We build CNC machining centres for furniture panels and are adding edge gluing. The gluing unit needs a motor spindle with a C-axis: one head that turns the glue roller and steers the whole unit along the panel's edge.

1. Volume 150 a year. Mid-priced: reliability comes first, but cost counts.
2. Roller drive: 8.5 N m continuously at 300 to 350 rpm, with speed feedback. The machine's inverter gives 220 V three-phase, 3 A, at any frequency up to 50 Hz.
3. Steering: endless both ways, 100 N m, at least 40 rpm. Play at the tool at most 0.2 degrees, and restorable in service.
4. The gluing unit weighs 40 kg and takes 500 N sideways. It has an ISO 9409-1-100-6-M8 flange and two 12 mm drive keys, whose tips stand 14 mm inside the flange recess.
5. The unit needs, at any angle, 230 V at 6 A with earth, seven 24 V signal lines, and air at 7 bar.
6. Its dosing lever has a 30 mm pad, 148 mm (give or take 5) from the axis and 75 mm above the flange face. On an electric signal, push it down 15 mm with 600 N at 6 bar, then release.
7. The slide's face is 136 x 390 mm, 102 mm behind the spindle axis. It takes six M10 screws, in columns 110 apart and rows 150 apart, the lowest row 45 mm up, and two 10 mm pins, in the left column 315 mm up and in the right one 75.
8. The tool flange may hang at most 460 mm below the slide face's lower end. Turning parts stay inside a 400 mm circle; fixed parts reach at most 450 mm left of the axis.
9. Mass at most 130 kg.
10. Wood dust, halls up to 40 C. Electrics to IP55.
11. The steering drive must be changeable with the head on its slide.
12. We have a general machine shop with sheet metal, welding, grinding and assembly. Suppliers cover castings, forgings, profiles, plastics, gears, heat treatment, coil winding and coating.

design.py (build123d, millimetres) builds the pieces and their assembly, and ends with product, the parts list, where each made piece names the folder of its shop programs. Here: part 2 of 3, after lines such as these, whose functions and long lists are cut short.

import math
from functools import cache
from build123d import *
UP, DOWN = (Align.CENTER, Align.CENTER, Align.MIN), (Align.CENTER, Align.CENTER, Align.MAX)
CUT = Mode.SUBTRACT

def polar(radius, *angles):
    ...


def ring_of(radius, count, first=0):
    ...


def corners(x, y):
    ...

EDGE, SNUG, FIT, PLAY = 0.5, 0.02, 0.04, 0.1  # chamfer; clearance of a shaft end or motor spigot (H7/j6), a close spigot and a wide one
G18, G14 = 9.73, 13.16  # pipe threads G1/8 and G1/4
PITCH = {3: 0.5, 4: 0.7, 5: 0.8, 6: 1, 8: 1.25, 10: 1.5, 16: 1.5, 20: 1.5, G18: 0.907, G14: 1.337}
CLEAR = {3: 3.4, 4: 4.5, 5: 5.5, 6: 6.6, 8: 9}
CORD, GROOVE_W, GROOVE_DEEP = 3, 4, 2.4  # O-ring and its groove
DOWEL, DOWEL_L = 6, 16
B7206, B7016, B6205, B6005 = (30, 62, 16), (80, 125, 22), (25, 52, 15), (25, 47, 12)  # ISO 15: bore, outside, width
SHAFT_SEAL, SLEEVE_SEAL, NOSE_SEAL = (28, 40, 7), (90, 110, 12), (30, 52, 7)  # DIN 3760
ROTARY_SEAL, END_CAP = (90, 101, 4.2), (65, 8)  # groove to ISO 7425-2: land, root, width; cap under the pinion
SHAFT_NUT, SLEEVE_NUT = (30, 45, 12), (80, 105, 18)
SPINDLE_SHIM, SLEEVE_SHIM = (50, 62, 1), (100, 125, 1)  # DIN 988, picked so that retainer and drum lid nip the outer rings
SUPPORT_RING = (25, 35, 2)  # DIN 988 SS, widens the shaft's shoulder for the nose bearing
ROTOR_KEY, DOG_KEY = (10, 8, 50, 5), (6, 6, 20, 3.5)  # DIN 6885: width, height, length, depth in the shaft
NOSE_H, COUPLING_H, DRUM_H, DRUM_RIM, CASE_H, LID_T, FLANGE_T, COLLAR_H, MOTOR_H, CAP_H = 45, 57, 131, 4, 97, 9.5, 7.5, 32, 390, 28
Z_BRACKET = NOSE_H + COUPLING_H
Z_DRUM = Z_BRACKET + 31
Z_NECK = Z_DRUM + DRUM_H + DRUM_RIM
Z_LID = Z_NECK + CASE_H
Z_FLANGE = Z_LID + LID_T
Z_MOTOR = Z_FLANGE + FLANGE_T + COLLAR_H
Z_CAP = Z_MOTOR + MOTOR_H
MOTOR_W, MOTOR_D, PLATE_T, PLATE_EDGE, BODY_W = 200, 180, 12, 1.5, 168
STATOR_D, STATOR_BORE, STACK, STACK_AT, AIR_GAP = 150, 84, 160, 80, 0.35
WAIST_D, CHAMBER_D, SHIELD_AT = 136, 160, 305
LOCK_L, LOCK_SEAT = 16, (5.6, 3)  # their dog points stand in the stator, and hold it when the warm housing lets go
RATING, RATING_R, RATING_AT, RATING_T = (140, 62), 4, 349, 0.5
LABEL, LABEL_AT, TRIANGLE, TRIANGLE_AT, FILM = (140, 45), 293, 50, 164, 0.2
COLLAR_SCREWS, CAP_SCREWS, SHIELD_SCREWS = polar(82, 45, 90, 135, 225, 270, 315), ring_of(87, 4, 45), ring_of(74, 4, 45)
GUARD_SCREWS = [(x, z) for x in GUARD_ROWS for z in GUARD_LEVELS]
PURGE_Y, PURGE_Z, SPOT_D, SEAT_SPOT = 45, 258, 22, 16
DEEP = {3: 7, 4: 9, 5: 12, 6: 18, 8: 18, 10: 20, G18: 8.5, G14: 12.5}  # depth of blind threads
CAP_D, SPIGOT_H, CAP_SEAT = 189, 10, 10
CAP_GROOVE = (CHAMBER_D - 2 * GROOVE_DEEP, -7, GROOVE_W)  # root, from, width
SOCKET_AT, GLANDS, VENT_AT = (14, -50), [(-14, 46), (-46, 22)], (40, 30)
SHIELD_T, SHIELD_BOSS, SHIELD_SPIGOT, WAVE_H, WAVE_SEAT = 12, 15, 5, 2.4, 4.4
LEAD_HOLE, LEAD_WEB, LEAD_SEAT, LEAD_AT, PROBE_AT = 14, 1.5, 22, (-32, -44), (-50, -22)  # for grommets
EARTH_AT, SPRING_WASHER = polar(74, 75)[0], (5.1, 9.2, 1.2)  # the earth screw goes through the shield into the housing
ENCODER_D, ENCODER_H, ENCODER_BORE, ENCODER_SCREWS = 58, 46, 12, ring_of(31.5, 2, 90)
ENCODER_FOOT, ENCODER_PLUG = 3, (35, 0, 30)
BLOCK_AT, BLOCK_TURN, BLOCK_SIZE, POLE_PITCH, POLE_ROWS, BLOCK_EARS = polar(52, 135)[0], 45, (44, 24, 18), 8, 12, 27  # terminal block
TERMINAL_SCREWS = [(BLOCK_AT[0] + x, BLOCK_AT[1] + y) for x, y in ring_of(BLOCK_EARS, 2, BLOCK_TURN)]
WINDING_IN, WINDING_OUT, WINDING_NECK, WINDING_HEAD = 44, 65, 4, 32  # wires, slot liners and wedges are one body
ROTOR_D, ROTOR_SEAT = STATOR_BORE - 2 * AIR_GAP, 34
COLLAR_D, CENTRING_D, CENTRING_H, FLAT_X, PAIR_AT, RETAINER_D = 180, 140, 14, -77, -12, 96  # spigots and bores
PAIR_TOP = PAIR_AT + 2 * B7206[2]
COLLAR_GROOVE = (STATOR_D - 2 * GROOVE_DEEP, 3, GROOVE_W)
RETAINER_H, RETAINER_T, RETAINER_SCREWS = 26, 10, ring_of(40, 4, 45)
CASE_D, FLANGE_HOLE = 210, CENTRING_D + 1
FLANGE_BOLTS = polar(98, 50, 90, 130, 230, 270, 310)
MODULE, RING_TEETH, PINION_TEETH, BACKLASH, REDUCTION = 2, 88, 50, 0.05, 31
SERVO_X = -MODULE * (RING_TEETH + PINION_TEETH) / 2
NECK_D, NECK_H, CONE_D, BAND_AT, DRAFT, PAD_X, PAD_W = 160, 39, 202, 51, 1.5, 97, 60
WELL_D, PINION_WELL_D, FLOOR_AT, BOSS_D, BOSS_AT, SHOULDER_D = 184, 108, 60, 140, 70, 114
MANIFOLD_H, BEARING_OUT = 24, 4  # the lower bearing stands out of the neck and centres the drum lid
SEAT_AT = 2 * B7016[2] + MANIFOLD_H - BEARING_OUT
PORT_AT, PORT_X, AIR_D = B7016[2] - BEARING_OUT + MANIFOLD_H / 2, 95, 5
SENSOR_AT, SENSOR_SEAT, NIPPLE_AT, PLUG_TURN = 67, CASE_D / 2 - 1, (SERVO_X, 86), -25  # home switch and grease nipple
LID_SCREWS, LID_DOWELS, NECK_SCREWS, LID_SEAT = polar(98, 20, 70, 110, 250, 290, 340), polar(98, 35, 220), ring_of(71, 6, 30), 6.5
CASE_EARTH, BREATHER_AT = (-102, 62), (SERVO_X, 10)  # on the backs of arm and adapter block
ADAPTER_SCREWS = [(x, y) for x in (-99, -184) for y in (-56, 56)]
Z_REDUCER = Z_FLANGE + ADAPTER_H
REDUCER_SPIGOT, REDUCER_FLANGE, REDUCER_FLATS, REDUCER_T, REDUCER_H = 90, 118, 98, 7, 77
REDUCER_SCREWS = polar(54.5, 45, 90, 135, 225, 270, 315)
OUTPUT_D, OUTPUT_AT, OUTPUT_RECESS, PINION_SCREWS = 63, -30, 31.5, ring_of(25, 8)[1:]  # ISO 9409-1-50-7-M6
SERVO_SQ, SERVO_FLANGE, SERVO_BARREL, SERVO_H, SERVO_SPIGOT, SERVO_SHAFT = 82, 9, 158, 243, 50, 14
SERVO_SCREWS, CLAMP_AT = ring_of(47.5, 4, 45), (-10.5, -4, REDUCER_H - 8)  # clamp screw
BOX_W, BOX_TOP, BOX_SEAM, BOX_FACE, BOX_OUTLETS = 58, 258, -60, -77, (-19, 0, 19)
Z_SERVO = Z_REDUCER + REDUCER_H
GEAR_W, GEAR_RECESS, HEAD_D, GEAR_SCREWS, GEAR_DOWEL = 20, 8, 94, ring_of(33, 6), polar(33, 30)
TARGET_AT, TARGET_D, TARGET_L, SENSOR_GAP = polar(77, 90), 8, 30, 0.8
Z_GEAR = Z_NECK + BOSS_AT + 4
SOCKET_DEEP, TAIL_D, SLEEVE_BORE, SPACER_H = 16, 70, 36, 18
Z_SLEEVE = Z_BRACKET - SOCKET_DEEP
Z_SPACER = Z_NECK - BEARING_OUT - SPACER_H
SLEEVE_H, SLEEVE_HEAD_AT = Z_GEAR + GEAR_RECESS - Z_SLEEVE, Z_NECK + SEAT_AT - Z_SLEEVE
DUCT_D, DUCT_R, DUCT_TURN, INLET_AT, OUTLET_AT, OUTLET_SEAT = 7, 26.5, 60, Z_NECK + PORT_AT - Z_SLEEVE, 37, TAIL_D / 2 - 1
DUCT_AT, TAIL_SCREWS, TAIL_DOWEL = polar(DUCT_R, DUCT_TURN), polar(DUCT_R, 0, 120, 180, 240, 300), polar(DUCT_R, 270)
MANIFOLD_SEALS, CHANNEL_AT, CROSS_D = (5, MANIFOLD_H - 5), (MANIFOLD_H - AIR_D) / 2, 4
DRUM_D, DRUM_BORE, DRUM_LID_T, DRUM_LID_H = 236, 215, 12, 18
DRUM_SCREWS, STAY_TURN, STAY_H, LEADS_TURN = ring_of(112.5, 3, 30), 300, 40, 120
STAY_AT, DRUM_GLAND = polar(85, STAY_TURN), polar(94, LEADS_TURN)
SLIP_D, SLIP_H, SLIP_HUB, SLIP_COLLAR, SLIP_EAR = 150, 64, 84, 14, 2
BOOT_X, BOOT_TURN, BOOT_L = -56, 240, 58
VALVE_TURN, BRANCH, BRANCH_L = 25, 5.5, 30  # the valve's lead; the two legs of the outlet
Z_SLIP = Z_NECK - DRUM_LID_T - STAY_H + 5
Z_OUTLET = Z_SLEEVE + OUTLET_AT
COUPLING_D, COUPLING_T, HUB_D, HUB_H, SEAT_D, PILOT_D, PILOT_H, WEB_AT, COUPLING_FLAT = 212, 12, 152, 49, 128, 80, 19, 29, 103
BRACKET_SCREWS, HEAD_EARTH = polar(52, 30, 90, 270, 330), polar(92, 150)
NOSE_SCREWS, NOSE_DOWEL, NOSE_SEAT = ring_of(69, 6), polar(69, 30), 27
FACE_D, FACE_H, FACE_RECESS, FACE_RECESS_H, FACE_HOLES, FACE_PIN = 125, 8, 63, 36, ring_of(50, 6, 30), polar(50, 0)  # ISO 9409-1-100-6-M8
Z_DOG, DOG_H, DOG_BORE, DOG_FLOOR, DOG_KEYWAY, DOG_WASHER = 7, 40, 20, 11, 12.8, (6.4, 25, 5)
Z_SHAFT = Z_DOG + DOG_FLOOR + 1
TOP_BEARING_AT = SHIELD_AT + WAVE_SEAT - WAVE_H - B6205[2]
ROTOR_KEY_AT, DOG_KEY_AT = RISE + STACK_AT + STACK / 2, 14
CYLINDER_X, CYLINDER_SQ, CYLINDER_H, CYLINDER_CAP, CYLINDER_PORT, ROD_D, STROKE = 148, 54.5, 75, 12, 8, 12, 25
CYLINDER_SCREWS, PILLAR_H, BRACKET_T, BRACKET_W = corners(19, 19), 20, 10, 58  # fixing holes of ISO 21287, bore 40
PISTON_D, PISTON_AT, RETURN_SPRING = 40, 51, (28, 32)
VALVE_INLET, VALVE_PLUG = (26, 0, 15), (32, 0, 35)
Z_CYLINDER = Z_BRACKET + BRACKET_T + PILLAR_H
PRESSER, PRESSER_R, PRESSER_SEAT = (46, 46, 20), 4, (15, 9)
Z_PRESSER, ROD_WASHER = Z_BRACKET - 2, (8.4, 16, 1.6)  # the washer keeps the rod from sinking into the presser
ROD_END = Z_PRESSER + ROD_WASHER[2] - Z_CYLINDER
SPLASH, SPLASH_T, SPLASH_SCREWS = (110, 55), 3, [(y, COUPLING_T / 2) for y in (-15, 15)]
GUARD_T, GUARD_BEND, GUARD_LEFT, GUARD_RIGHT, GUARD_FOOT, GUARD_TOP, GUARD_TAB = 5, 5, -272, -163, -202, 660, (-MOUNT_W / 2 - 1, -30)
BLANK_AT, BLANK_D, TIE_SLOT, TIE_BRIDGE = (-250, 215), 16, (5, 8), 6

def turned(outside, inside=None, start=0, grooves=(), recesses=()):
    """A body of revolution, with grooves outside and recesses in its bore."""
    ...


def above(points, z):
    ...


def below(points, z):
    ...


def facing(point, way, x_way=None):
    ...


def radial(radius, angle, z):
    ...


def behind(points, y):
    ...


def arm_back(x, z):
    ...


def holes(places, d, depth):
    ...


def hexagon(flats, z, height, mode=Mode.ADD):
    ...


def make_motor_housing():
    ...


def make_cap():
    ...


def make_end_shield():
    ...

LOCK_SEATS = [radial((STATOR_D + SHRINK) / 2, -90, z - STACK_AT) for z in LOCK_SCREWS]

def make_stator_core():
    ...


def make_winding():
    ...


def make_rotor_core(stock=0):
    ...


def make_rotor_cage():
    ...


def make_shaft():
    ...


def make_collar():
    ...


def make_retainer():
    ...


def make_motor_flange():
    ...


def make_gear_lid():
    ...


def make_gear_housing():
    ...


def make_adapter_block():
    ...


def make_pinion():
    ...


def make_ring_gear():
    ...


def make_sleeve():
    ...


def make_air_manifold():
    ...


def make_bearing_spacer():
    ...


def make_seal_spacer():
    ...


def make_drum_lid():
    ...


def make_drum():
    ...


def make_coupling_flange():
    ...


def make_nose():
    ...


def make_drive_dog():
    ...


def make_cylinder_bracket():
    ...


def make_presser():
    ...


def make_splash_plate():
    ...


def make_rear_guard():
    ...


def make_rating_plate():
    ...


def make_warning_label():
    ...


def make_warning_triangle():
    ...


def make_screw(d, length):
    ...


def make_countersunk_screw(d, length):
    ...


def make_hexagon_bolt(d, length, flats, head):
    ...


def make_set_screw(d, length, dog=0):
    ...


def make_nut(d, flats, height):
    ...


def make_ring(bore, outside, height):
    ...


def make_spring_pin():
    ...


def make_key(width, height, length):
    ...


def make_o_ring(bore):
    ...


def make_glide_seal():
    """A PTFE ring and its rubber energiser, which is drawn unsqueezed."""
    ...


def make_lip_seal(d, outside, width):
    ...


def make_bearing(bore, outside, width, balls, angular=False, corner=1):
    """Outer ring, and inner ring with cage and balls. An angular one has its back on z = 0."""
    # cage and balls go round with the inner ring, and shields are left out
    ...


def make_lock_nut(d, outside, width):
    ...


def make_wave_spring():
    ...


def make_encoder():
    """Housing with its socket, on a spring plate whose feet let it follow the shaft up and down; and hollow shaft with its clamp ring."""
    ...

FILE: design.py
def make_terminal_block():
    with BuildPart() as block:
        Box(*BLOCK_SIZE, align=UP)
        Box(2 * BLOCK_EARS + 8, 10, 3, align=UP)
        holes(above(ring_of(BLOCK_EARS, 2), 3), CLEAR[3], 3)
        with Locations((0, 0, BLOCK_SIZE[2])), GridLocations(POLE_PITCH, POLE_ROWS, 5, 2):
            Cylinder(2, 8, align=DOWN, mode=CUT)
    return block.part


def make_thermistor():
    with BuildPart() as probe:
        Box(10, 4, 3, align=UP)
    return probe.part


def make_grommet():
    return turned([(18, 0), (LEAD_HOLE, LEAD_WEB), (18, LEAD_WEB + 2)], [(10, LEAD_WEB + 2)], -2)


def make_gland(thread, flats, height, bore, stem=8, cable=None):
    """With 'cable', a conduit gland whose stem clamps the cable inside the conduit."""
    with BuildPart() as gland:
        add(turned([(thread, 0), (flats - 1, height, 2)], start=-stem))
        hexagon(flats, 0, 5)
        hexagon(flats, 7, height / 3)
        holes([Pos(0, 0, height)], bore, height - 5)
        holes([Pos(0, 0, height)], cable or bore, height + stem)
    return gland.part


def make_socket():
    return turned([(20, 0), (26, 58), (23, 70)], [(15, -4), (0, 62), (17, 70)], -8)


def make_plug():
    with BuildPart() as plug:
        add(turned([(28, 26, 1.5), (22, 42, 2), (14, 56, 2)], [(23, 12), (0, 56)]))
        with PolarLocations(14, 24), Locations((0, 0, 4)):
            Box(0.8, 1.2, 18, align=UP, mode=CUT)  # grip
    return plug.part


def make_vent():
    with BuildPart() as vent:
        add(turned([(G18, 0), (11, 9, 1)], start=-6))
        hexagon(13, 0, 4)
        holes([Pos(0, 0, 9)], 3, 15)
    return vent.part


def make_elbow(thread, tube, height, reach, flats_h=5):
    """Push-in elbow: the thread points down, the hose leaves toward +x."""
    # its body swivels on the stud, and like each fitting and gland it brings its sealing ring
    body, way = tube + 5, Pos(0, 0, height) * Rot(0, 90, 0)
    with BuildPart() as elbow:
        add(turned([(thread, 0), (tube + 3, height)], start=-7))
        hexagon(thread + 3, 0, flats_h)
        with Locations(way):
            Box(tube + 3.5, tube + 3.5, tube + 4)
            add(turned([(tube + 2, reach - 16), (body, reach - 9), (body - 1, reach - 7), (body, reach - 3), (tube + 2, reach - 1.5, 0.2), (body - 1, reach)]))
        holes([Pos(0, 0, height)], tube - 3, height + 7)
        holes([way * Pos(0, 0, reach)], tube - 3, reach + 1)
    return elbow.part


def make_fitting():
    """Push-in Y on a swivel stud."""
    with BuildPart() as fitting:
        add(turned([(G18, 0), (10, 12)], start=-6))
        hexagon(13, 0, 8)
        with BuildSketch(Plane.XY.offset(10)):
            SlotCenterToCenter(2 * BRANCH, 10, rotation=90)
        extrude(amount=BRANCH_L - 10)
        holes([Pos(0, 0, 16)], 4, 22)
        holes(above([(0, -BRANCH), (0, BRANCH)], BRANCH_L), 4, BRANCH_L - 14)
        with Locations((0, 0, 15)):
            Box(4.4, 2 * BRANCH + 5, 4, mode=CUT)
    return fitting.part


def make_valve():
    """Solenoid valve on a swivel stud: the thread points down, hose and plug come from +x."""
    with BuildPart() as valve:
        add(turned([(G18, 0), (11, 8)], start=-7))
        hexagon(13, 0, 6)
        with Locations((0, 0, VALVE_INLET[2])):
            Box(14, 18, 18)
        with Locations((0, 0, VALVE_PLUG[2])):
            Box(24, 22, 22, align=(Align.MIN, Align.CENTER, Align.CENTER))  # coil
        for mouth, d in ((VALVE_INLET, 11), (VALVE_PLUG, 8)):
            with Locations(facing(mouth, (1, 0, 0))):
                Cylinder(d / 2, mouth[0], align=DOWN)
        holes([Pos(0, 0, VALVE_INLET[2])], 3, VALVE_INLET[2] + 7)
        holes([facing(VALVE_INLET, (1, 0, 0))], 3, VALVE_INLET[0] + 1)
        holes([facing(VALVE_PLUG, (1, 0, 0))], 5.5, 6)
    return valve.part


def make_nipple():
    with BuildPart() as nipple:
        with BuildSketch(Plane.XZ):  # DIN 71412 A
            Polygon((0, -5.5), (3, -5.5), (3, 3), (2.45, 4.4), (2.45, 5.8), (3.25, 6.8), (3.25, 7.9), (1.6, 10.5), (0, 10.5), align=None)
        revolve(axis=Axis.Z)
        hexagon(7, 0, 3)
    return nipple.part


def make_sensor():
    return turned([(8, 0)], [(0, -6), (5.5, 0)], -50)


def make_standoff():
    with BuildPart() as standoff:
        hexagon(10, 0, STAY_H)
        add(turned([(6, 1)], start=-10))
        holes([Pos(0, 0, STAY_H)], 6, 12)
    return standoff.part


def make_blanking_plug():
    with BuildPart() as plug:
        add(turned([(BLANK_D, 0), (20, 5, 1)], start=-7))
        with Locations((0, 0, 5)):
            Box(14, 2, 3, align=DOWN, mode=CUT)
    return plug.part


def make_slip_ring():
    """Stator with the fork that floats on the stay, its terminal box, and rotor with its clamp collar and cable boot."""
    foot = -SLIP_H - 1 - SLIP_COLLAR
    with BuildPart() as stator:
        add(turned([(SLIP_D, 0, 2)], [(SLIP_HUB + 0.4, -3), (92.4, 0)], -SLIP_H))
        with Locations(Pos(*STAY_AT[0]) * Rot(0, 0, STAY_TURN)):
            Box(26, 24, SLIP_EAR, align=DOWN)
            with Locations((4, 0, 0)):
                Box(22, 12, SLIP_EAR, align=DOWN, mode=CUT)
    with BuildPart() as terminals:
        with Locations(*polar(86, LEADS_TURN)):
            Box(34, 44, 24, align=DOWN, rotation=(0, 0, LEADS_TURN))
        Cylinder(SLIP_D / 2, SLIP_H, align=DOWN, mode=CUT)
    with BuildPart() as rotor:
        add(turned([(100, -SLIP_H - PLAY), (SLIP_HUB, PLAY - 3), (92, 0)], [(TAIL_D, 0)], foot))
        with Locations((BOOT_X + 3, 0, foot + 5)):
            Box(26, 20, foot + 5 - (Z_OUTLET - Z_SLIP - 9), align=DOWN)
        with Locations(Pos(BOOT_X, 0, 0) * radial(0, BOOT_TURN, Z_OUTLET - Z_SLIP)):
            Cone(8, 7, BOOT_L, align=UP)
        holes([radial(51, a, foot + SLIP_COLLAR / 2) for a in (0, 270)], 6, 17)
    return stator.part, terminals.part, rotor.part


def make_reducer():
    """Steel flange, painted housing, output flange, clamp hub and its cover plug."""
    plate, clamp = REDUCER_H - 15, facing(CLAMP_AT, (0, -1, 0))
    cover = facing((CLAMP_AT[0], -SERVO_SQ / 2, CLAMP_AT[2]), (0, -1, 0))
    with BuildPart() as flange:
        add(turned([(86, -10), (REDUCER_SPIGOT - FIT, 0), (REDUCER_FLANGE, REDUCER_T), (91, 11), (86, 15)], [(OUTPUT_D + 0.4, 0), (0, 15)], -23))
        Box(REDUCER_FLATS, 200, 200, mode=Mode.INTERSECT)
        holes(above(REDUCER_SCREWS, REDUCER_T), CLEAR[5], REDUCER_T)
    with BuildPart() as housing:
        add(turned([(93, 19, 1), (90, 29, 0.3), (91, 41, 0.3), (93, 45, 1), (66, plate)], start=15))
        with BuildSketch(Plane.XY.offset(plate)) as square:
            Rectangle(SERVO_SQ, SERVO_SQ)
            chamfer(square.vertices(), 4)
        extrude(amount=REDUCER_H - plate)
        with Locations((0, 0, 45)), PolarLocations(39, 4, 45):
            Cylinder(4, 4, align=UP)
        holes([Pos(0, 0, REDUCER_H)], SERVO_SPIGOT, 4)
        holes([Pos(0, 0, REDUCER_H)], 36.4, 36)
        holes(above(SERVO_SCREWS, REDUCER_H), 6, 13)
        holes([radial(46, 275, 35)], 9, 3)
        holes([cover], 7, 30)
    with BuildPart() as output:
        add(turned([(OUTPUT_D, -0.2)], [(OUTPUT_RECESS, OUTPUT_AT + 6), (0, -0.2)], OUTPUT_AT))
        holes(below(PINION_SCREWS, OUTPUT_AT), 6, 14)
    with BuildPart() as hub:
        add(turned([(36, REDUCER_H - 3)], [(0, REDUCER_H - 32), (SERVO_SHAFT, REDUCER_H - 3)], REDUCER_H - 35.8))
        with Locations((0, 0, REDUCER_H)):
            Box(20, 1.5, 31, align=(Align.MAX, Align.CENTER, Align.MAX), mode=CUT)
        holes([clamp * Pos(0, 0, 15)], 9, 15)
        holes([clamp], CLEAR[5], 4)
        holes([clamp], 5, 20)
    with BuildPart() as plug:
        with Locations(cover):
            add(turned([(7, 0), (9, 1, 0.3)], start=-4))
    return flange.part, housing.part, output.part, hub.part, plug.part


def make_servo():
    """Housing with its terminal box, and shaft."""
    with BuildPart() as housing:
        with BuildSketch() as square:
            Rectangle(SERVO_SQ, SERVO_SQ)
            chamfer(square.vertices(), 4)
        extrude(amount=SERVO_FLANGE)
        with BuildSketch(Plane.XY.offset(SERVO_FLANGE)):
            Rectangle(SERVO_SQ - 1, SERVO_SQ - 1)
            with Locations(*corners(SERVO_SQ / 2, SERVO_SQ / 2)):
                RectangleRounded(30, 30, 7, mode=CUT)  # grooves for the screws
        extrude(amount=SERVO_BARREL - SERVO_FLANGE)
        with BuildSketch(Plane.XY.offset(SERVO_BARREL)) as rear:
            Rectangle(SERVO_SQ, SERVO_SQ)
            chamfer(rear.vertices(), 19)
            fillet(rear.vertices(), 10)
        extrude(amount=SERVO_H - SERVO_BARREL)
        fillet(housing.edges().group_by(Axis.Z)[-1], 7)
        with BuildSketch(Plane.XZ.offset(20)):  # terminal box
            with Locations((0, SERVO_BARREL)):
                RectangleRounded(BOX_W, BOX_TOP - SERVO_BARREL, 5, align=(Align.CENTER, Align.MIN))
        extrude(amount=-BOX_SEAM - 20)
        screws = [(x, (SERVO_BARREL + BOX_TOP) / 2 + z) for x, z in corners(BOX_W / 2 - 5, (BOX_TOP - SERVO_BARREL) / 2 - 6)]
        with BuildSketch(Plane.XZ.offset(-BOX_SEAM)) as lid:
            with Locations((0, SERVO_BARREL + 1)):
                Rectangle(BOX_W - 2, BOX_TOP - SERVO_BARREL - 2, align=(Align.CENTER, Align.MIN))
            chamfer(lid.vertices(), 14)
            fillet(lid.vertices(), 6)
        extrude(amount=BOX_SEAM - BOX_FACE)
        fillet(housing.edges().group_by(Axis.Y)[0], 2.5)
        with Locations(*[facing((x, BOX_SEAM, z), (0, -1, 0)) for x, z in screws]):
            Cylinder(2.8, 2.5, align=UP)
        with Locations(*[(x, BOX_SEAM + 12, BOX_TOP) for x in BOX_OUTLETS]):
            Cylinder(7.5, 6, align=UP)
        Cylinder((SERVO_SPIGOT - FIT) / 2, 2.5, align=DOWN)
        holes(above(SERVO_SCREWS, SERVO_FLANGE), CLEAR[6], SERVO_FLANGE)
        holes(below([(0, 0)], -2.5), SERVO_SHAFT + 0.2, 40)
    return housing.part, turned([(SERVO_SHAFT, 37.3)], start=-30)


CYLINDER_PORTS = [facing((0, CYLINDER_SQ / 2, z), (0, 1, 0)) for z in (CYLINDER_PORT, CYLINDER_H - CYLINDER_PORT)]


def make_cylinder():
    """Body, standing on its front cap, and rod with its piston."""
    # its seals, and the guide that keeps the rod from turning, are left out
    chamber = CYLINDER_H - 2 * CYLINDER_CAP
    with BuildPart() as body:
        for z, side, height in ((0, CYLINDER_SQ, CYLINDER_CAP), (CYLINDER_CAP, CYLINDER_SQ - 1, chamber), (CYLINDER_H - CYLINDER_CAP, CYLINDER_SQ, CYLINDER_CAP)):
            with BuildSketch(Plane.XY.offset(z)):
                RectangleRounded(side, side, 5)
            extrude(amount=height)
        with Locations(*[(x, -CYLINDER_SQ / 2, CYLINDER_H / 2) for x in (-13, 13)]):
            Box(4, 8, chamber, mode=CUT)  # sensor grooves
        with Locations((0, -CYLINDER_SQ / 2, CYLINDER_CAP - 2)):
            Box(22, 8, 4, mode=CUT)
        holes(below(CYLINDER_SCREWS, 0) + above(CYLINDER_SCREWS, CYLINDER_H), 6, 12)
        holes(CYLINDER_PORTS, G18, 7)
        holes(CYLINDER_PORTS, 3, 17)
        holes(below([(0, 12)], CYLINDER_PORT), 3, CYLINDER_H - 2 * CYLINDER_PORT)
        holes(below([(0, 0)], CYLINDER_CAP), PISTON_D, chamber)
        holes(below([(0, 0)], 0), ROD_D + 0.2, CYLINDER_CAP)
    with BuildPart() as rod:
        add(turned([(ROD_D, CYLINDER_CAP + STROKE), (18, PISTON_AT), (PISTON_D - PLAY, CYLINDER_H - CYLINDER_CAP)], start=ROD_END))
        holes(below([(0, 0)], ROD_END), 8, 14)
    return body.part, rod.part


if __name__ == "__main__":
    lift = lambda z: Pos(0, 0, z)
    flip = lambda z: Pos(0, 0, z) * Rot(180, 0, 0)
    front = lambda x, z, y=-MOTOR_D / 2: facing((x, y, z), (0, -1, 0), (1, 0, 0))
    Z_SHIELD, Z_STACK, Z_PAIR = Z_MOTOR + SHIELD_AT, Z_MOTOR + STACK_AT, Z_MOTOR + PAIR_AT
    Z_DECK, Z_TOP, Z_MANIFOLD = Z_SHIELD + SHIELD_T, Z_CAP + CAP_H, Z_NECK + PORT_AT - MANIFOLD_H / 2
    Z_HEAD = Z_STACK + STACK + WINDING_NECK + WINDING_HEAD
    Z_COLLAR = Z_SLIP - SLIP_H - 1 - SLIP_COLLAR / 2
    REAR, SENSOR_END = MOTOR_D / 2, TARGET_AT[0][1] + TARGET_D / 2 + SENSOR_GAP + 50
    reducer_at, servo_at, cylinder_at = Pos(SERVO_X, 0, Z_REDUCER), Pos(SERVO_X, 0, Z_SERVO), Pos(CYLINDER_X, 0, Z_CYLINDER)
    mesh = Rot(0, 0, 180 / PINION_TEETH)
    block_at = Pos(*BLOCK_AT, Z_DECK) * Rot(0, 0, BLOCK_TURN)
    air_at = facing((PORT_X, 0, Z_NECK + PORT_AT), (1, 0, 0))
    purge_at = facing((BODY_W / 2, PURGE_Y, Z_MOTOR + PURGE_Z), (1, 0, 0))
    feed_at = facing((CYLINDER_X, CYLINDER_SQ / 2, Z_CYLINDER + CYLINDER_H - CYLINDER_PORT), (0, 1, 0), (0, 0, -1))
    outlet_at = radial(OUTLET_SEAT, DUCT_TURN, Z_OUTLET)
    earths = [Pos(*EARTH_AT, Z_DECK), lift(Z_NECK) * arm_back(*CASE_EARTH), Pos(*HEAD_EARTH[0], NOSE_H + COUPLING_T)]
    dowels = [*above(GEAR_DOWEL, Z_SLEEVE + SLEEVE_H), *above(TAIL_DOWEL, Z_SLEEVE), *above(LID_DOWELS, Z_LID), *above(NOSE_DOWEL, NOSE_H)]
    AIR_ELBOW, PURGE_ELBOW = (G14, 10, 18, 30), (G18, 8, 30, 26, 21)  # the second one's hexagon stands out of the fins
    POWER_CABLE = 8.5
    spindle_outer, spindle_inner = make_bearing(*B7206, 12, True)
    sleeve_outer, sleeve_inner = make_bearing(*B7016, 18, True)
    spindle_pair = [lift(Z_PAIR + B7206[2]), flip(Z_PAIR + B7206[2])]  # back to back
    sleeve_pair = [lift(Z_MANIFOLD + MANIFOLD_H), flip(Z_MANIFOLD)]
    top_outer, top_inner = make_bearing(*B6205, 9)
    nose_outer, nose_inner = make_bearing(*B6005, 10, corner=0.6)
    encoder, encoder_shaft = make_encoder()
    slip_stator, slip_terminals, slip_rotor = make_slip_ring()
    reducer_flange, reducer_housing, reducer_output, reducer_hub, reducer_plug = make_reducer()
    servo, servo_shaft = make_servo()
    cylinder, rod = make_cylinder()
    triangle, dowel, vent, grommet, washer = make_warning_triangle(), turned([(DOWEL, DOWEL_L)]), make_vent(), make_grommet(), make_ring(6.4, 12, 1.6)
    assembly = Compound(children=[
        lift(Z_MOTOR) * make_motor_housing(),  # Motor housing-1
        lift(Z_STACK) * make_stator_core(),  # Stator core-1
        lift(Z_STACK + STACK / 2) * make_winding(),  # Winding-1
        Pos(*PROBE_AT, Z_HEAD) * Rot(0, 0, 90) * make_thermistor(),  # Thermistor-1
        *[lift(Z_STACK) * place * lift(LOCK_L - LOCK_SEAT[1]) * make_set_screw(8, LOCK_L, 5.5) for place in LOCK_SEATS],  # Stator screw
        lift(Z_SHAFT) * make_shaft(),  # Shaft-1
        radial(ROTOR_SEAT / 2 - ROTOR_KEY[3], 0, Z_SHAFT + ROTOR_KEY_AT) * make_key(*ROTOR_KEY[:3]),  # Rotor key-1
        lift(Z_STACK) * make_rotor_core(),  # Rotor core-1
        lift(Z_STACK) * make_rotor_cage(),  # Rotor cage-1
        lift(Z_MOTOR) * make_collar(),  # Collar-1
        lift(Z_MOTOR + COLLAR_GROOVE[1] + GROOVE_W / 2) * make_o_ring(145),  # Collar O-ring-1
        lift(Z_MOTOR + PAIR_TOP) * make_ring(*SPINDLE_SHIM),  # Spindle shim-1
        *[place * spindle_outer for place in spindle_pair],  # Spindle bearing outer ring
        *[place * spindle_inner for place in spindle_pair],  # Spindle bearing inner ring
        flip(Z_PAIR) * make_lock_nut(*SHAFT_NUT),  # Shaft lock nut-1
        lift(Z_PAIR) * make_retainer(),  # Retainer-1
        lift(Z_PAIR - RETAINER_H) * make_lip_seal(*SHAFT_SEAL),  # Shaft seal-1
        *[place * make_screw(5, 20) for place in below(RETAINER_SCREWS, Z_PAIR - RETAINER_T)],  # Retainer screw
        lift(Z_FLANGE) * make_motor_flange(),  # Motor flange-1
        *[place * make_countersunk_screw(6, 55) for place in below(COLLAR_SCREWS, Z_FLANGE)],  # Collar screw
        lift(Z_MOTOR + TOP_BEARING_AT) * top_outer,  # Top bearing outer ring-1
        lift(Z_MOTOR + TOP_BEARING_AT) * top_inner,  # Top bearing inner ring-1
        lift(Z_SHIELD + WAVE_SEAT - WAVE_H) * make_wave_spring(),  # Wave spring-1
        lift(Z_SHIELD) * make_end_shield(),  # End shield-1
        *[place * grommet for place in above([LEAD_AT, PROBE_AT], Z_SHIELD - SHIELD_SPIGOT)],  # Grommet
        *[place * make_screw(5, 22) for place in above(SHIELD_SCREWS, Z_DECK)],  # Shield screw
        lift(Z_DECK) * encoder,  # Encoder-1
        lift(Z_DECK) * encoder_shaft,  # Encoder hollow shaft-1
        radial((ENCODER_BORE - SNUG) / 2 + 6, 0, Z_DECK + ENCODER_H + 4.5) * make_set_screw(4, 6),  # Encoder set screw-1
        *[place * make_screw(3, 8) for place in above(ENCODER_SCREWS, Z_DECK + ENCODER_FOOT)],  # Encoder screw
        block_at * make_terminal_block(),  # Terminal block-1
        *[place * make_screw(3, 8) for place in above(TERMINAL_SCREWS, Z_DECK + 3)],  # Terminal screw
        *[place * make_ring(5.3, 10, 1) for place in earths],  # Earth washer
        *[place * lift(1) * make_ring(*SPRING_WASHER) for place in earths],  # Spring washer
        earths[0] * lift(1 + SPRING_WASHER[2]) * make_screw(5, 25),  # Earth screw-1
        earths[1] * lift(1 + SPRING_WASHER[2]) * make_screw(5, 12),  # Case earth screw-1
        earths[2] * lift(1 + SPRING_WASHER[2]) * make_screw(5, 12),  # Head earth screw-1
        lift(Z_CAP) * make_cap(),  # Cap-1
        lift(Z_CAP + CAP_GROOVE[1] + GROOVE_W / 2) * make_o_ring(155),  # Cap O-ring-1
        *[place * make_screw(6, 30) for place in above(CAP_SCREWS, Z_TOP - CAP_SEAT)],  # Cap screw
        Pos(*GLANDS[0], Z_TOP) * make_gland(20, 26, 26, 18, cable=POWER_CABLE),  # Power gland-1
        Pos(*GLANDS[1], Z_TOP) * make_gland(20, 24, 26, 13.4),  # Probe gland-1
        Pos(*SOCKET_AT, Z_TOP) * make_socket(),  # Encoder socket-1
        Pos(*SOCKET_AT, Z_TOP + 58) * make_plug(),  # Encoder plug-1
        Pos(*VENT_AT, Z_TOP) * vent,  # Vent-1
        purge_at * make_elbow(*PURGE_ELBOW),  # Purge elbow-1
        front(0, Z_MOTOR + RATING_AT, 2 * RATING_T - REAR) * make_rating_plate(),  # Rating plate-1
        front(0, Z_MOTOR + LABEL_AT) * make_warning_label(),  # Warning label-1
        front(0, Z_MOTOR + TRIANGLE_AT) * triangle,  # Warning triangle-1
        front(SERVO_X, Z_SERVO + BOX_TOP - 48, BOX_FACE) * triangle,  # Warning triangle-2
        lift(Z_NECK) * make_gear_housing(),  # Gear housing-1
        lift(Z_NECK + SEAT_AT) * make_ring(*SLEEVE_SHIM),  # Sleeve shim-1
        *[place * sleeve_outer for place in sleeve_pair],  # Sleeve bearing outer ring
        *[place * sleeve_inner for place in sleeve_pair],  # Sleeve bearing inner ring
        lift(Z_MANIFOLD) * make_air_manifold(),  # Air manifold-1
        *[lift(Z_MANIFOLD + z) * make_o_ring(120) for z in MANIFOLD_SEALS],  # Manifold O-ring
        *[lift(Z_MANIFOLD + z) * make_glide_seal() for z in MANIFOLD_SEALS],  # Rotary seal
        lift(Z_MANIFOLD) * make_bearing_spacer(),  # Bearing spacer-1
        *[lift(Z_MANIFOLD + z) * make_o_ring(75) for z in MANIFOLD_SEALS],  # Sleeve O-ring
        lift(Z_NECK) * make_drum_lid(),  # Drum lid-1
        lift(Z_NECK - DRUM_LID_H) * make_lip_seal(*SLEEVE_SEAL),  # Sleeve seal-1
        *[place * make_screw(6, 25) for place in below(NECK_SCREWS, Z_NECK - DRUM_LID_T)],  # Neck screw
        lift(Z_SLEEVE) * make_sleeve(),  # Sleeve-1
        *[place * make_set_screw(8, 8) for place in below(DUCT_AT, Z_SLEEVE + 1)],  # Duct plug
        lift(Z_GEAR) * make_ring_gear(),  # Ring gear-1
        *[place * make_screw(8, 25) for place in above(GEAR_SCREWS, Z_GEAR + GEAR_W)],  # Gear screw
        *[place * lift(-DOWEL_L / 2) * dowel for place in dowels],  # Dowel
        Pos(*TARGET_AT[0], Z_GEAR - 12) * make_spring_pin(),  # Home target-1
        lift(Z_SPACER) * make_seal_spacer(),  # Seal spacer-1
        flip(Z_SPACER) * make_lock_nut(*SLEEVE_NUT),  # Sleeve lock nut-1
        lift(Z_LID) * make_gear_lid(),  # Gear lid-1
        *[place * make_screw(6, 16) for place in above(LID_SCREWS, Z_FLANGE - LID_SEAT)],  # Lid screw
        *[place * make_hexagon_bolt(6, 16, 10, 4) for place in above(FLANGE_BOLTS, Z_FLANGE + FLANGE_T)],  # Flange bolt
        radial(SENSOR_END, 90, Z_NECK + SENSOR_AT) * make_sensor(),  # Home switch-1
        radial(SENSOR_SEAT, 90, Z_NECK + SENSOR_AT) * make_nut(8, 13, 4),  # Switch nut-1
        lift(Z_NECK) * arm_back(*NIPPLE_AT) * make_nipple(),  # Grease nipple-1
        radial(CASE_D / 2 - 1, PLUG_TURN, Z_NECK + SENSOR_AT) * make_set_screw(6, 10),  # Grease plug-1
        air_at * make_elbow(*AIR_ELBOW),  # Air elbow-1
        lift(Z_FLANGE) * make_adapter_block(),  # Adapter block-1
        *[place * washer for place in above(ADAPTER_SCREWS, Z_REDUCER)],  # Adapter washer
        *[place * make_screw(6, 60) for place in above(ADAPTER_SCREWS, Z_REDUCER + 1.6)],  # Adapter screw
        reducer_at * reducer_flange,  # Reducer flange-1
        reducer_at * reducer_housing,  # Reducer housing-1

        reducer_at * mesh * reducer_output,  # Reducer output-1
        reducer_at * reducer_hub,  # Reducer hub-1
        reducer_at * reducer_plug,  # Reducer plug-1
        reducer_at * facing(CLAMP_AT, (0, -1, 0)) * make_screw(5, 12),  # Hub screw-1
        *[reducer_at * place * make_screw(5, 16) for place in above(REDUCER_SCREWS, REDUCER_T)],  # Reducer screw
        Pos(SERVO_X, 0, Z_GEAR - 1) * mesh * make_pinion(),  # Pinion-1
        *[Pos(SERVO_X, 0, 0) * mesh * place * make_screw(6, 50) for place in below(PINION_SCREWS, Z_GEAR - 1)],  # Pinion screw
        Pos(SERVO_X, 0, Z_NECK + BAND_AT) * turned([END_CAP], [(0, 2), (END_CAP[0] - 5, END_CAP[1])]),  # End cap-1
        servo_at * servo,  # Servo motor-1
        servo_at * servo_shaft,  # Servo shaft-1
        *[servo_at * place * make_screw(6, 20) for place in above(SERVO_SCREWS, SERVO_FLANGE)],  # Servo screw
        *[place * make_standoff() for place in below(STAY_AT, Z_NECK - DRUM_LID_T)],  # Standoff
        lift(Z_SLIP) * slip_stator,  # Slip ring stator-1
        lift(Z_SLIP) * slip_terminals,  # Slip ring terminals-1
        lift(Z_SLIP) * slip_rotor,  # Slip ring rotor-1
        *[radial((TAIL_D - FIT) / 2 + 12, a, Z_COLLAR) * make_set_screw(6, 12) for a in (0, 270)],  # Slip ring set screw
        Pos(*DRUM_GLAND[0], Z_NECK) * make_gland(20, 22, 22, 13, 6),  # Drum gland-1
        lift(Z_DRUM) * make_drum(),  # Drum-1
        *[place * make_countersunk_screw(4, 12) for place in above(DRUM_SCREWS, Z_NECK)],  # Drum screw
        outlet_at * make_fitting(),  # Outlet fitting-1
        lift(NOSE_H) * make_coupling_flange(),  # Coupling flange-1
        *[place * make_screw(8, 25) for place in below(TAIL_SCREWS, NOSE_H + WEB_AT)],  # Coupling screw
        lift(Z_BRACKET) * make_cylinder_bracket(),  # Cylinder bracket-1
        *[place * make_hexagon_bolt(8, 20, 13, 5.3) for place in above(BRACKET_SCREWS, Z_BRACKET + BRACKET_T)],  # Bracket screw
        *[cylinder_at * place * make_ring(6.4, 10, PILLAR_H) for place in below(CYLINDER_SCREWS, 0)],  # Pillar
        *[cylinder_at * place * make_countersunk_screw(6, 40) for place in below(CYLINDER_SCREWS, Z_BRACKET - Z_CYLINDER)],  # Cylinder screw
        cylinder_at * cylinder,  # Air cylinder-1
        cylinder_at * rod,  # Cylinder rod-1
        cylinder_at * lift(CYLINDER_CAP) * make_ring(*RETURN_SPRING, PISTON_AT - CYLINDER_CAP),  # Cylinder spring-1
        feed_at * make_valve(),  # Cylinder valve-1
        facing((CYLINDER_X, CYLINDER_SQ / 2, Z_CYLINDER + CYLINDER_PORT), (0, 1, 0)) * vent,  # Vent-2
        lift(Z_FLANGE) * arm_back(*BREATHER_AT) * vent,  # Vent-3
        Pos(CYLINDER_X, 0, Z_PRESSER) * make_ring(*ROD_WASHER),  # Rod washer-1
        Pos(CYLINDER_X, 0, Z_PRESSER - PRESSER[2]) * make_presser(),  # Presser-1
        Pos(CYLINDER_X, 0, 0) * flip(Z_PRESSER - PRESSER[2] + PRESSER_SEAT[1]) * make_screw(8, 25),  # Presser screw-1
        facing((COUPLING_FLAT, 0, NOSE_H), (1, 0, 0), (0, 1, 0)) * make_splash_plate(),  # Splash plate-1
        *[facing((COUPLING_FLAT + SPLASH_T, y, NOSE_H + z), (1, 0, 0)) * make_screw(4, 10) for y, z in SPLASH_SCREWS],  # Splash screw
        lift(Z_DOG + DOG_H + B6005[2]) * make_ring(*SUPPORT_RING),  # Support ring-1
        lift(Z_DOG + DOG_H) * nose_outer,  # Nose bearing outer ring-1
        lift(Z_DOG + DOG_H) * nose_inner,  # Nose bearing inner ring-1
        lift(0) * make_nose(),  # Nose-1
        lift(FACE_RECESS_H + 1) * make_lip_seal(*NOSE_SEAL),  # Nose seal-1
        *[place * make_screw(6, 30) for place in below(NOSE_SCREWS, NOSE_SEAT)],  # Nose screw
        radial(DOG_BORE / 2 - DOG_KEY[3], 0, Z_SHAFT + DOG_KEY_AT) * make_key(*DOG_KEY[:3]),  # Dog key-1
        lift(Z_DOG) * make_drive_dog(),  # Drive dog-1
        flip(Z_DOG + DOG_FLOOR) * make_ring(*DOG_WASHER),  # Dog washer-1
        flip(Z_DOG + DOG_FLOOR - DOG_WASHER[2]) * make_screw(6, 20),  # Dog screw-1
        front(0, Z_MOTOR, REAR) * make_rear_guard(),  # Rear guard-1
        *[lift(Z_MOTOR) * place * make_screw(6, 16) for place in behind(GUARD_SCREWS, REAR + GUARD_T)],  # Guard screw
        front(BLANK_AT[0], Z_MOTOR + BLANK_AT[1], REAR) * make_blanking_plug(),  # Blanking plug-1
    ])

    # ================================================================ product

    def copies(name, count):
        return [f"{name}-{k + 1}" for k in range(count)]

    def made(name, material, finish):
        return name, {"folder": name.lower().replace(" ", "_"), "material": material, "finish": finish}

    def unit(name, material, finish, **more):
        return {"bought": name, "material": material, "finish": finish, **more}

    def thread(d, start, end, male=True, pitch=None):
        return {"male": male, "d": d, "pitch": pitch or PITCH[d], "from": list(start), "to": list(end)}

    def stud(d, length, pitch=None):
        return [thread(d, (0, 0, 0), (0, 0, -length), pitch=pitch)]

    def nut(d, length, pitch):
        return [thread(d, (0, 0, 0), (0, 0, length), False, pitch)]

    def taps(places, d, depth):
        return [thread(d, place.position, (place * Pos(0, 0, -depth)).position, False) for place in places]

    def put(names, way=None, travel=None, **more):
        return {"put": [names] if isinstance(names, str) else names, **({"from": way, "travel": travel} if way else {}), **more}

    def sideways(name, points, drop):
        """Screws under an overhang come in from the side, then drop into their holes."""
        return [put(f"{name}-{k + 1}", path=[[0, 0, drop], [x, y, 0]]) for k, (x, y) in enumerate(points)]

    def group(name, *steps):
        return {"group": name, "steps": list(steps)}

    def rings(name, k=1):
        return [f"{name} bearing outer ring-{k}", f"{name} bearing inner ring-{k}"]

    def hinge(name, moves, x=0, z=0):
        return {"name": name, "type": "hinge", "on": "frame", "moves": moves, "at": [x, 0, z], "axis": [0, 0, 1]}

    AL, STEEL, ALLOY, SHEET, CORE_STEEL = "aluminium 6061-T6", "steel C45", "alloy steel 42CrMo4", "mild steel S235", "electrical steel M400-50A"
    REDUCER = f"planetary flange gearbox 90, ratio {REDUCTION}, 130 N m"
    SERVO = "AC servo motor 82 flange, 0.75 kW, 3000 rpm, 2.4 N m, with encoder, thermal protector and terminal box"
    ENCODER = "hollow-shaft encoder 58, bore 12, 1250 pulses a turn, 15 V 40 mA, RS-422"
    SLIP_RING = "through-bore slip ring 70 x 150, 3 power rings 400 V 10 A and 8 signal rings 2 A, with spring terminals, IP54"
    CYLINDER = f"compact air cylinder 40 x {STROKE}, single-acting with return spring, long non-turning rod"
    standard = {
        "Retainer screw": "ISO4762 M5x20", "Collar screw": "ISO10642 M6x55", "Shield screw": "ISO4762 M5x22",
        "Encoder set screw": "ISO4026 M4x6", "Encoder screw": "ISO4762 M3x8", "Terminal screw": "ISO4762 M3x8", "Earth washer": "ISO7089 M5",
        "Earth screw": "ISO4762 M5x25", "Case earth screw": "ISO4762 M5x12", "Cap screw": "ISO4762 M6x30", "Neck screw": "ISO4762 M6x25",
        "Gear screw": "ISO4762 M8x25", "Dowel": "ISO2338 6x16", "Lid screw": "ISO4762 M6x16",
        "Flange bolt": "ISO4017 M6x16", "Switch nut": "ISO4035 M8x1", "Grease plug": "ISO4026 M6x10", "Adapter washer": "ISO7089 M6",
        "Adapter screw": "ISO4762 M6x60", "Reducer screw": "ISO4762 M5x16", "Pinion screw": "ISO4762 M6x50", "Servo screw": "ISO4762 M6x20",
        "Hub screw": "ISO4762 M5x12", "Head earth screw": "ISO4762 M5x12", "Slip ring set screw": "ISO4026 M6x12", "Drum screw": "ISO10642 M4x12", "Coupling screw": "ISO4762 M8x25",
        "Bracket screw": "ISO4017 M8x20", "Cylinder screw": "ISO10642 M6x40", "Presser screw": "ISO4762 M8x25", "Splash screw": "ISO4762 M4x10",
        "Nose screw": "ISO4762 M6x30", "Dog screw": "ISO4762 M6x20", "Rod washer": "ISO7089 M8", "Guard screw": "ISO4762 M6x16",
        "Collar O-ring": "ORING 145x3", "Cap O-ring": "ORING 155x3", "Manifold O-ring": "ORING 120x3", "Sleeve O-ring": "ORING 75x3"}
    pieces = dict([
        made("Motor housing", "aluminium 6063-T6", "aluminium"), made("Cap", AL, "aluminium"), made("End shield", AL, "aluminium"),
        made("Stator core", CORE_STEEL, "steel"), made("Winding", "copper winding", "copper"), made("Rotor core", CORE_STEEL, "steel"),
        made("Rotor cage", "aluminium A356", "aluminium"), made("Shaft", ALLOY, "ground steel"), made("Collar", STEEL, "blackened steel"),
        made("Retainer", STEEL, "blackened steel"), made("Motor flange", SHEET, "steel"), made("Gear lid", SHEET, "steel"),
        made("Gear housing", "aluminium A356", "aluminium"), made("Adapter block", AL, "aluminium"),
        made("Pinion", "nitriding steel 31CrMoV9", "steel"), made("Ring gear", "nitriding steel 31CrMoV9", "steel"), made("Sleeve", ALLOY, "blackened steel"),
        made("Air manifold", STEEL, "blackened steel"), made("Bearing spacer", ALLOY, "ground steel"), made("Seal spacer", ALLOY, "ground steel"),
        made("Drum lid", AL, "aluminium"), made("Drum", AL, "aluminium"),
        made("Coupling flange", STEEL, "steel"), made("Nose", STEEL, "steel"), made("Drive dog", ALLOY, "blackened steel"),
        made("Cylinder bracket", SHEET, "blackened steel"), made("Presser", AL, "aluminium"), made("Splash plate", SHEET, "blackened steel"),
        made("Rear guard", SHEET, "black paint"), made("Rating plate", "aluminium 5052-H32", "aluminium"),
        made("Warning label", "polyester film", "#f5b800 plastic"), made("Warning triangle", "polyester film", "#f5d000 plastic")])
    pieces |= {name: {"bought": size} for name, size in standard.items()}
    pieces["Gear housing"]["threads"] = [thread(8, (0, SENSOR_SEAT, SENSOR_AT), (0, WELL_D / 2, SENSOR_AT), False, 1)]
    pieces["Sleeve"]["threads"] = [thread(8, (*DUCT_AT[0], 0), (*DUCT_AT[0], DEEP[5]), False, 1)]
    for name in ("Adapter screw", "Reducer screw", "Bracket screw"):
        pieces[name]["finish"] = "blackened steel"
    for name, kind, size in (("Spindle", "matched angular contact bearing 7206 B", B7206), ("Sleeve", "matched angular contact bearing 7016 AC", B7016),
                             ("Top", "deep groove ball bearing 6205-2Z C3", B6205), ("Nose", "deep groove ball bearing 6005", B6005)):
        for ring in ("outer", "inner"):
            pieces[f"{name} bearing {ring} ring"] = unit("{}, {} x {} x {}, greased".format(kind, *size), "bearing steel 100Cr6", "ground steel")
    for name, size in (("Shaft seal", SHAFT_SEAL), ("Sleeve seal", SLEEVE_SEAL), ("Nose seal", NOSE_SEAL)):
        pieces[name] = unit("rotary shaft seal {} x {} x {}, type A, nbr".format(*size), "rubber NBR", "black rubber")
    for name, size in (("Spindle shim", SPINDLE_SHIM), ("Sleeve shim", SLEEVE_SHIM)):
        pieces[name] = unit("shim ring {} x {} x {}, steel, DIN 988".format(*size), "steel", "bright steel")
    pieces |= {
        "Rotary seal": unit("PTFE rotary glide seal {} x {} x {}, carbon-filled, with rubber energiser, for air".format(*ROTARY_SEAL), "PTFE on rubber NBR", "black plastic", flexible=True),
        "End cap": unit("sealing end cap VK {} x {}, nbr on steel".format(*END_CAP), "rubber NBR", "black rubber"),
        "Support ring": unit("support ring {} x {} x {}, hardened steel, DIN 988 SS".format(*SUPPORT_RING), "steel", "bright steel"),
        "Stator screw": unit(f"dog point set screw ISO4028 M8 x {LOCK_L}", "steel", "blackened steel", threads=stud(8, LOCK_L - 4)),
        "Duct plug": unit("taper screw plug DIN906 M8x1, steel, hexagon socket 4", SHEET, "blackened steel", threads=stud(8, 8, 1)),
        "Home target": unit(f"slotted spring pin ISO 8752 {TARGET_D} x {TARGET_L}, heavy duty", "spring steel", "oiled spring steel"),
        "Spring washer": unit("spring lock washer M5, DIN 127 B, {} x {} x {}".format(*SPRING_WASHER), "zinc steel", "zinc steel"),
        "Grommet": unit("silicone grommet for a 14 mm hole, 14 x 10, 1.5 mm panel", "silicone", "black rubber", flexible=True),
        "Thermistor": unit("PTC thermistor 150 C, with leads", "ceramic", "white plastic"),
        "Rotor key": unit("parallel key DIN6885 A 10 x 8 x 50, steel C45", STEEL, "steel"),
        "Dog key": unit("parallel key DIN6885 A 6 x 6 x 20, steel C45", STEEL, "steel"),
        "Dog washer": unit("shaft end washer {} x {} x {}".format(*DOG_WASHER), STEEL, "blackened steel"),
        "Shaft lock nut": unit("precision lock nut M30 x 1.5, 45 x 12, radial screws", ALLOY, "blackened steel", threads=nut(30, 12, 1.5)),
        "Sleeve lock nut": unit("precision lock nut M80 x 2, 105 x 18, radial screws", ALLOY, "blackened steel", threads=nut(80, 18, 2)),
        "Wave spring": unit("wave spring washer for bearing 6205, 51.6 x 43.5 x 0.6, 100 N", "spring steel", "bright steel", flexible=True),
        "Encoder": unit(ENCODER, "aluminium", "aluminium", grams=240),
        "Encoder hollow shaft": unit(ENCODER, "stainless steel", "steel", grams=60, threads=taps([radial(14, 0, ENCODER_H + 4.5)], 4, 8)),
        "Terminal block": unit("terminal block 5 poles, spring clamps, 2.5 mm2, 500 V 24 A", "PA6 V0 and brass", "grey plastic", grams=30),
        "Power gland": unit("conduit gland M20 x 1.5 for conduit 14, with clamp and screen contact for cable 6 to 10 mm, IP66", "brass", "nickel", threads=stud(20, 8)),
        "Probe gland": unit("conduit gland M20 x 1.5 for conduit 10, IP66", "PA6", "black plastic", threads=stud(20, 8)),
        "Drum gland": unit("brass cable gland M20 x 1.5, with insert for two cables of 6, IP68", "brass", "nickel", threads=stud(20, 6)),
        "Encoder socket": unit("M23 signal socket, 12 pins, long body, M20 x 1.5, IP67", "brass", "nickel", grams=110, threads=stud(20, 8) + [thread(23, (0, 0, 58), (0, 0, 70), pitch=1)]),
        "Encoder plug": unit("M23 signal plug, 12 pins, IP67", "brass", "nickel", grams=90, threads=nut(23, 12, 1)),
        "Vent": unit("sintered vent filter G1/8", "brass", "brass", threads=stud(G18, 6)),
        "Purge elbow": unit("long all-metal push-in elbow G1/8 for hose 8, with 0.8 mm restrictor, 16 bar", "brass", "nickel", threads=stud(G18, 7)),
        "Air elbow": unit("all-metal push-in elbow G1/4 for hose 10, 16 bar", "brass", "nickel", threads=stud(G14, 7)),
        "Cylinder valve": unit("banjo solenoid valve 3/2, G1/8, for hose 6, closed at rest, 10 bar, 24 V 2 W, M8 plug", "brass and PA6", "black plastic", grams=130, threads=stud(G18, 7)),
        "Outlet fitting": unit("all-metal push-in Y fitting G1/8 for two hoses 6, 16 bar", "brass", "nickel", threads=stud(G18, 6)),
        "Grease nipple": unit("cone grease nipple M6, straight", "steel", "zinc steel", threads=stud(6, 5.5)),
        "Home switch": unit("inductive proximity switch M8 x 1 x 50, range 1.5, PNP 24 V, M8 plug", "brass", "nickel", grams=15, threads=[thread(8, (0, 0, -15), (0, 0, -50), pitch=1)]),
        "Reducer flange": unit(REDUCER, "steel", "steel", grams=1400),
        "Reducer housing": unit(REDUCER, "steel and aluminium", "#1f35b0 paint", grams=1500, threads=taps(above(SERVO_SCREWS, REDUCER_H), 6, 13)),
        "Reducer output": unit(REDUCER, ALLOY, "steel", grams=600, threads=taps(below(PINION_SCREWS, OUTPUT_AT), 6, 14)),
        "Reducer hub": unit(REDUCER, "steel", "steel", threads=taps([facing(CLAMP_AT, (0, -1, 0)) * Pos(0, 0, -4.75)], 5, 10)),
        "Reducer plug": unit(REDUCER, "PP", "white plastic"),
        "Servo motor": unit(SERVO, "aluminium and steel", "black paint", grams=4100),
        "Servo shaft": unit(SERVO, STEEL, "steel"),
        "Standoff": unit(f"hexagon standoff M6 x {STAY_H}, male and female", "steel", "zinc steel", threads=stud(6, 10) + taps([Pos(0, 0, STAY_H)], 6, 12)),
        "Slip ring stator": unit(SLIP_RING, "aluminium", "black paint", grams=1300),
        "Slip ring terminals": unit(SLIP_RING, "PA6 V0", "grey plastic", grams=40),
        "Slip ring rotor": unit(SLIP_RING, "aluminium", "black paint", grams=700, threads=taps([radial(50, a, Z_COLLAR - Z_SLIP) for a in (0, 270)], 6, 15)),
        "Pillar": unit("spacer sleeve 6.4 x 10 x 20", "steel", "blackened steel"),
        "Air cylinder": unit(CYLINDER, "aluminium", "aluminium", grams=420, threads=taps(below(CYLINDER_SCREWS, 0), 6, 12) + taps(CYLINDER_PORTS, G18, 7)),
        "Cylinder spring": unit(CYLINDER, "spring steel", "bright steel", grams=12),
        "Cylinder rod": unit(CYLINDER, "stainless steel", "stainless steel", grams=90, threads=taps(below([(0, 0)], ROD_END), 8, 14)),
        "Blanking plug": unit("slotted blanking plug M16 x 1.5", "brass", "nickel", threads=stud(BLANK_D, 7, 1.5))}

    TOP, UNDER, FRONT, BACK, RIGHT, LEFT = [0, 0, 1], [0, 0, -1], [0, -1, 0], [0, 1, 0], [1, 0, 0], [-1, 0, 0]
    outward = lambda angle: [*polar(1, angle)[0], 0]
    collar_up = {name: [0, 0, 40] for name in ("Collar-1", "Collar O-ring-1", "Spindle shim-1")}  # bares the bearing seat and the nut for a hook spanner
    order = [
        put("Motor housing-1"),
        group("stator", put("Stator core-1"), put("Winding-1", in_place="wound"), put("Thermistor-1", TOP, 10)),
        put("@stator", UNDER, 300), put(copies("Stator screw", 2), FRONT, 25),  # into the housing at 120 C
        group("rotor", put("Rotor core-1"), put("Rotor cage-1", TOP, 180)),  # cast in place
        group("collar", put("Collar-1"), put("Collar O-ring-1", TOP, 30), put("Spindle shim-1", UNDER, 70)),
        group("retainer", put("Retainer-1"), put("Shaft seal-1", UNDER, 15)),
        group("spindle", put("Shaft-1"), put("Rotor key-1", RIGHT, 20), put("@rotor", TOP, 320), put("@collar", UNDER, 430),
              put(rings("Spindle", 1), UNDER, 430, aside=collar_up), put(rings("Spindle", 2), UNDER, 415, aside=collar_up), put("Shaft lock nut-1", UNDER, 400, aside=collar_up),
              put("@retainer", UNDER, 400), put(copies("Retainer screw", 4), UNDER, 50)),
        put("@spindle", UNDER, 400), put("Motor flange-1", UNDER, 380), put(copies("Collar screw", 6), UNDER, 65),
        put(rings("Top"), TOP, 110), put("Wave spring-1", TOP, 100),
        group("shield", put("End shield-1"), put(copies("Grommet", 2), UNDER, 15)), put("@shield", TOP, 110), put(copies("Shield screw", 4), TOP, 105),
        put(["Encoder-1", "Encoder hollow shaft-1"], TOP, 85), put(copies("Encoder screw", 2), TOP, 85), put("Encoder set screw-1", path=[[15, 0, 0], [0, 0, 35]]),
        put("Terminal block-1", TOP, 85), put(copies("Terminal screw", 2), TOP, 85), put("Earth washer-1", TOP, 85), put("Spring washer-1", TOP, 85), put("Earth screw-1", TOP, 105),
        group("cap", put("Cap-1"), put("Cap O-ring-1", UNDER, 15), put(["Power gland-1", "Probe gland-1", "Encoder socket-1", "Vent-1"], TOP, 15)),
        put("@cap", TOP, 30), put(copies("Cap screw", 4), TOP, 50), put("Encoder plug-1", TOP, 20), put("Purge elbow-1", RIGHT, 25),
        group("union", put("Air manifold-1"), *[put(f"{name}-{k}", way, 15) for name in ("Manifold O-ring", "Rotary seal") for k, way in ((1, UNDER), (2, TOP))],
              put("Bearing spacer-1", TOP, 30)),  # behind a tapered mandrel, which sizes the seals
        group("sleeve", put("Sleeve-1"), put(["Duct plug-1", "Dowel-2"], UNDER, 20), put("Dowel-1", TOP, 20),  # the bearings slide on at 100 C, and no force passes their balls
              put(rings("Sleeve", 1), UNDER, 260), put("Sleeve O-ring-2", UNDER, 235), put("Sleeve O-ring-1", UNDER, 220), put("@union", UNDER, 240), put(rings("Sleeve", 2), UNDER, 215)),
        group("drum lid", put("Drum lid-1"), put("Sleeve seal-1", UNDER, 20), put("Drum gland-1", TOP, 15)),
        group("ring gear", put("Ring gear-1"), put("Home target-1", UNDER, 25)),
        group("C-axis", put("Gear housing-1"), put("Sleeve shim-1", UNDER, 75), put("@sleeve", UNDER, 100),  # into the housing at 60 C
              put("@drum lid", UNDER, 200), put(copies("Neck screw", 6), UNDER, 40), put("Seal spacer-1", UNDER, 190), put("Sleeve lock nut-1", UNDER, 170),  # 150 N m, on a solid stack
              put("@ring gear", TOP, 45), put(copies("Gear screw", 6), TOP, 35),
              put(["Dowel-3", "Dowel-4"], TOP, 20), put("Gear lid-1", TOP, 20), put(copies("Lid screw", 6), TOP, 30),
              put(["Home switch-1", "Grease nipple-1"], BACK, 35), put("Switch nut-1", BACK, 35), put("Grease plug-1", outward(PLUG_TURN), 20),
              put("Earth washer-2", BACK, 15), put("Spring washer-2", BACK, 15), put("Case earth screw-1", BACK, 20),
              put("Standoff-1", UNDER, 20), put(["Slip ring stator-1", "Slip ring terminals-1", "Slip ring rotor-1"], UNDER, 150),
              put("Slip ring set screw-1", RIGHT, 25), put("Slip ring set screw-2", FRONT, 25), put("Outlet fitting-1", outward(DUCT_TURN), 15)),
        put("@C-axis", UNDER, 420), *sideways("Flange bolt", FLANGE_BOLTS, 18), put("Air elbow-1", RIGHT, 30),
        group("hub", put("Reducer hub-1"), put("Hub screw-1", FRONT, 30)),  # comes in the reducer, and is tightened through the plug's hole once the servo is on
        group("drive", put([f"Reducer {part}-1" for part in ("flange", "housing", "output")]), put("@hub", TOP, 40), put("Adapter block-1", UNDER, 40),
              *sideways("Reducer screw", REDUCER_SCREWS, 18), put("Vent-3", BACK, 15),
              put(["Servo motor-1", "Servo shaft-1"], TOP, 45), *sideways("Servo screw", SERVO_SCREWS, 22), put("Reducer plug-1", FRONT, 10)),
        # the pinion lies on the floor of its well while the drive slides over it, and is then screwed on from below
        put("Pinion-1", path=[[0, 0, 36], [-120, 0, 0]]), put("@drive", LEFT, 130, aside={"Pinion-1": [0, 0, -11]}),
        put(copies("Adapter washer", 4), TOP, 15), *[put(f"Adapter screw-{k + 1}", path=[[0, 0, 62], [-10, 0, 0], [0, y, 0]]) for k, (_, y) in enumerate(ADAPTER_SCREWS)],
        *[put(f"Pinion screw-{k + 1}", path=[[0, 0, -52], [-x, -y, 0], [0, 0, -60]]) for k, (x, y) in enumerate(PINION_SCREWS)], put("End cap-1", UNDER, 15),
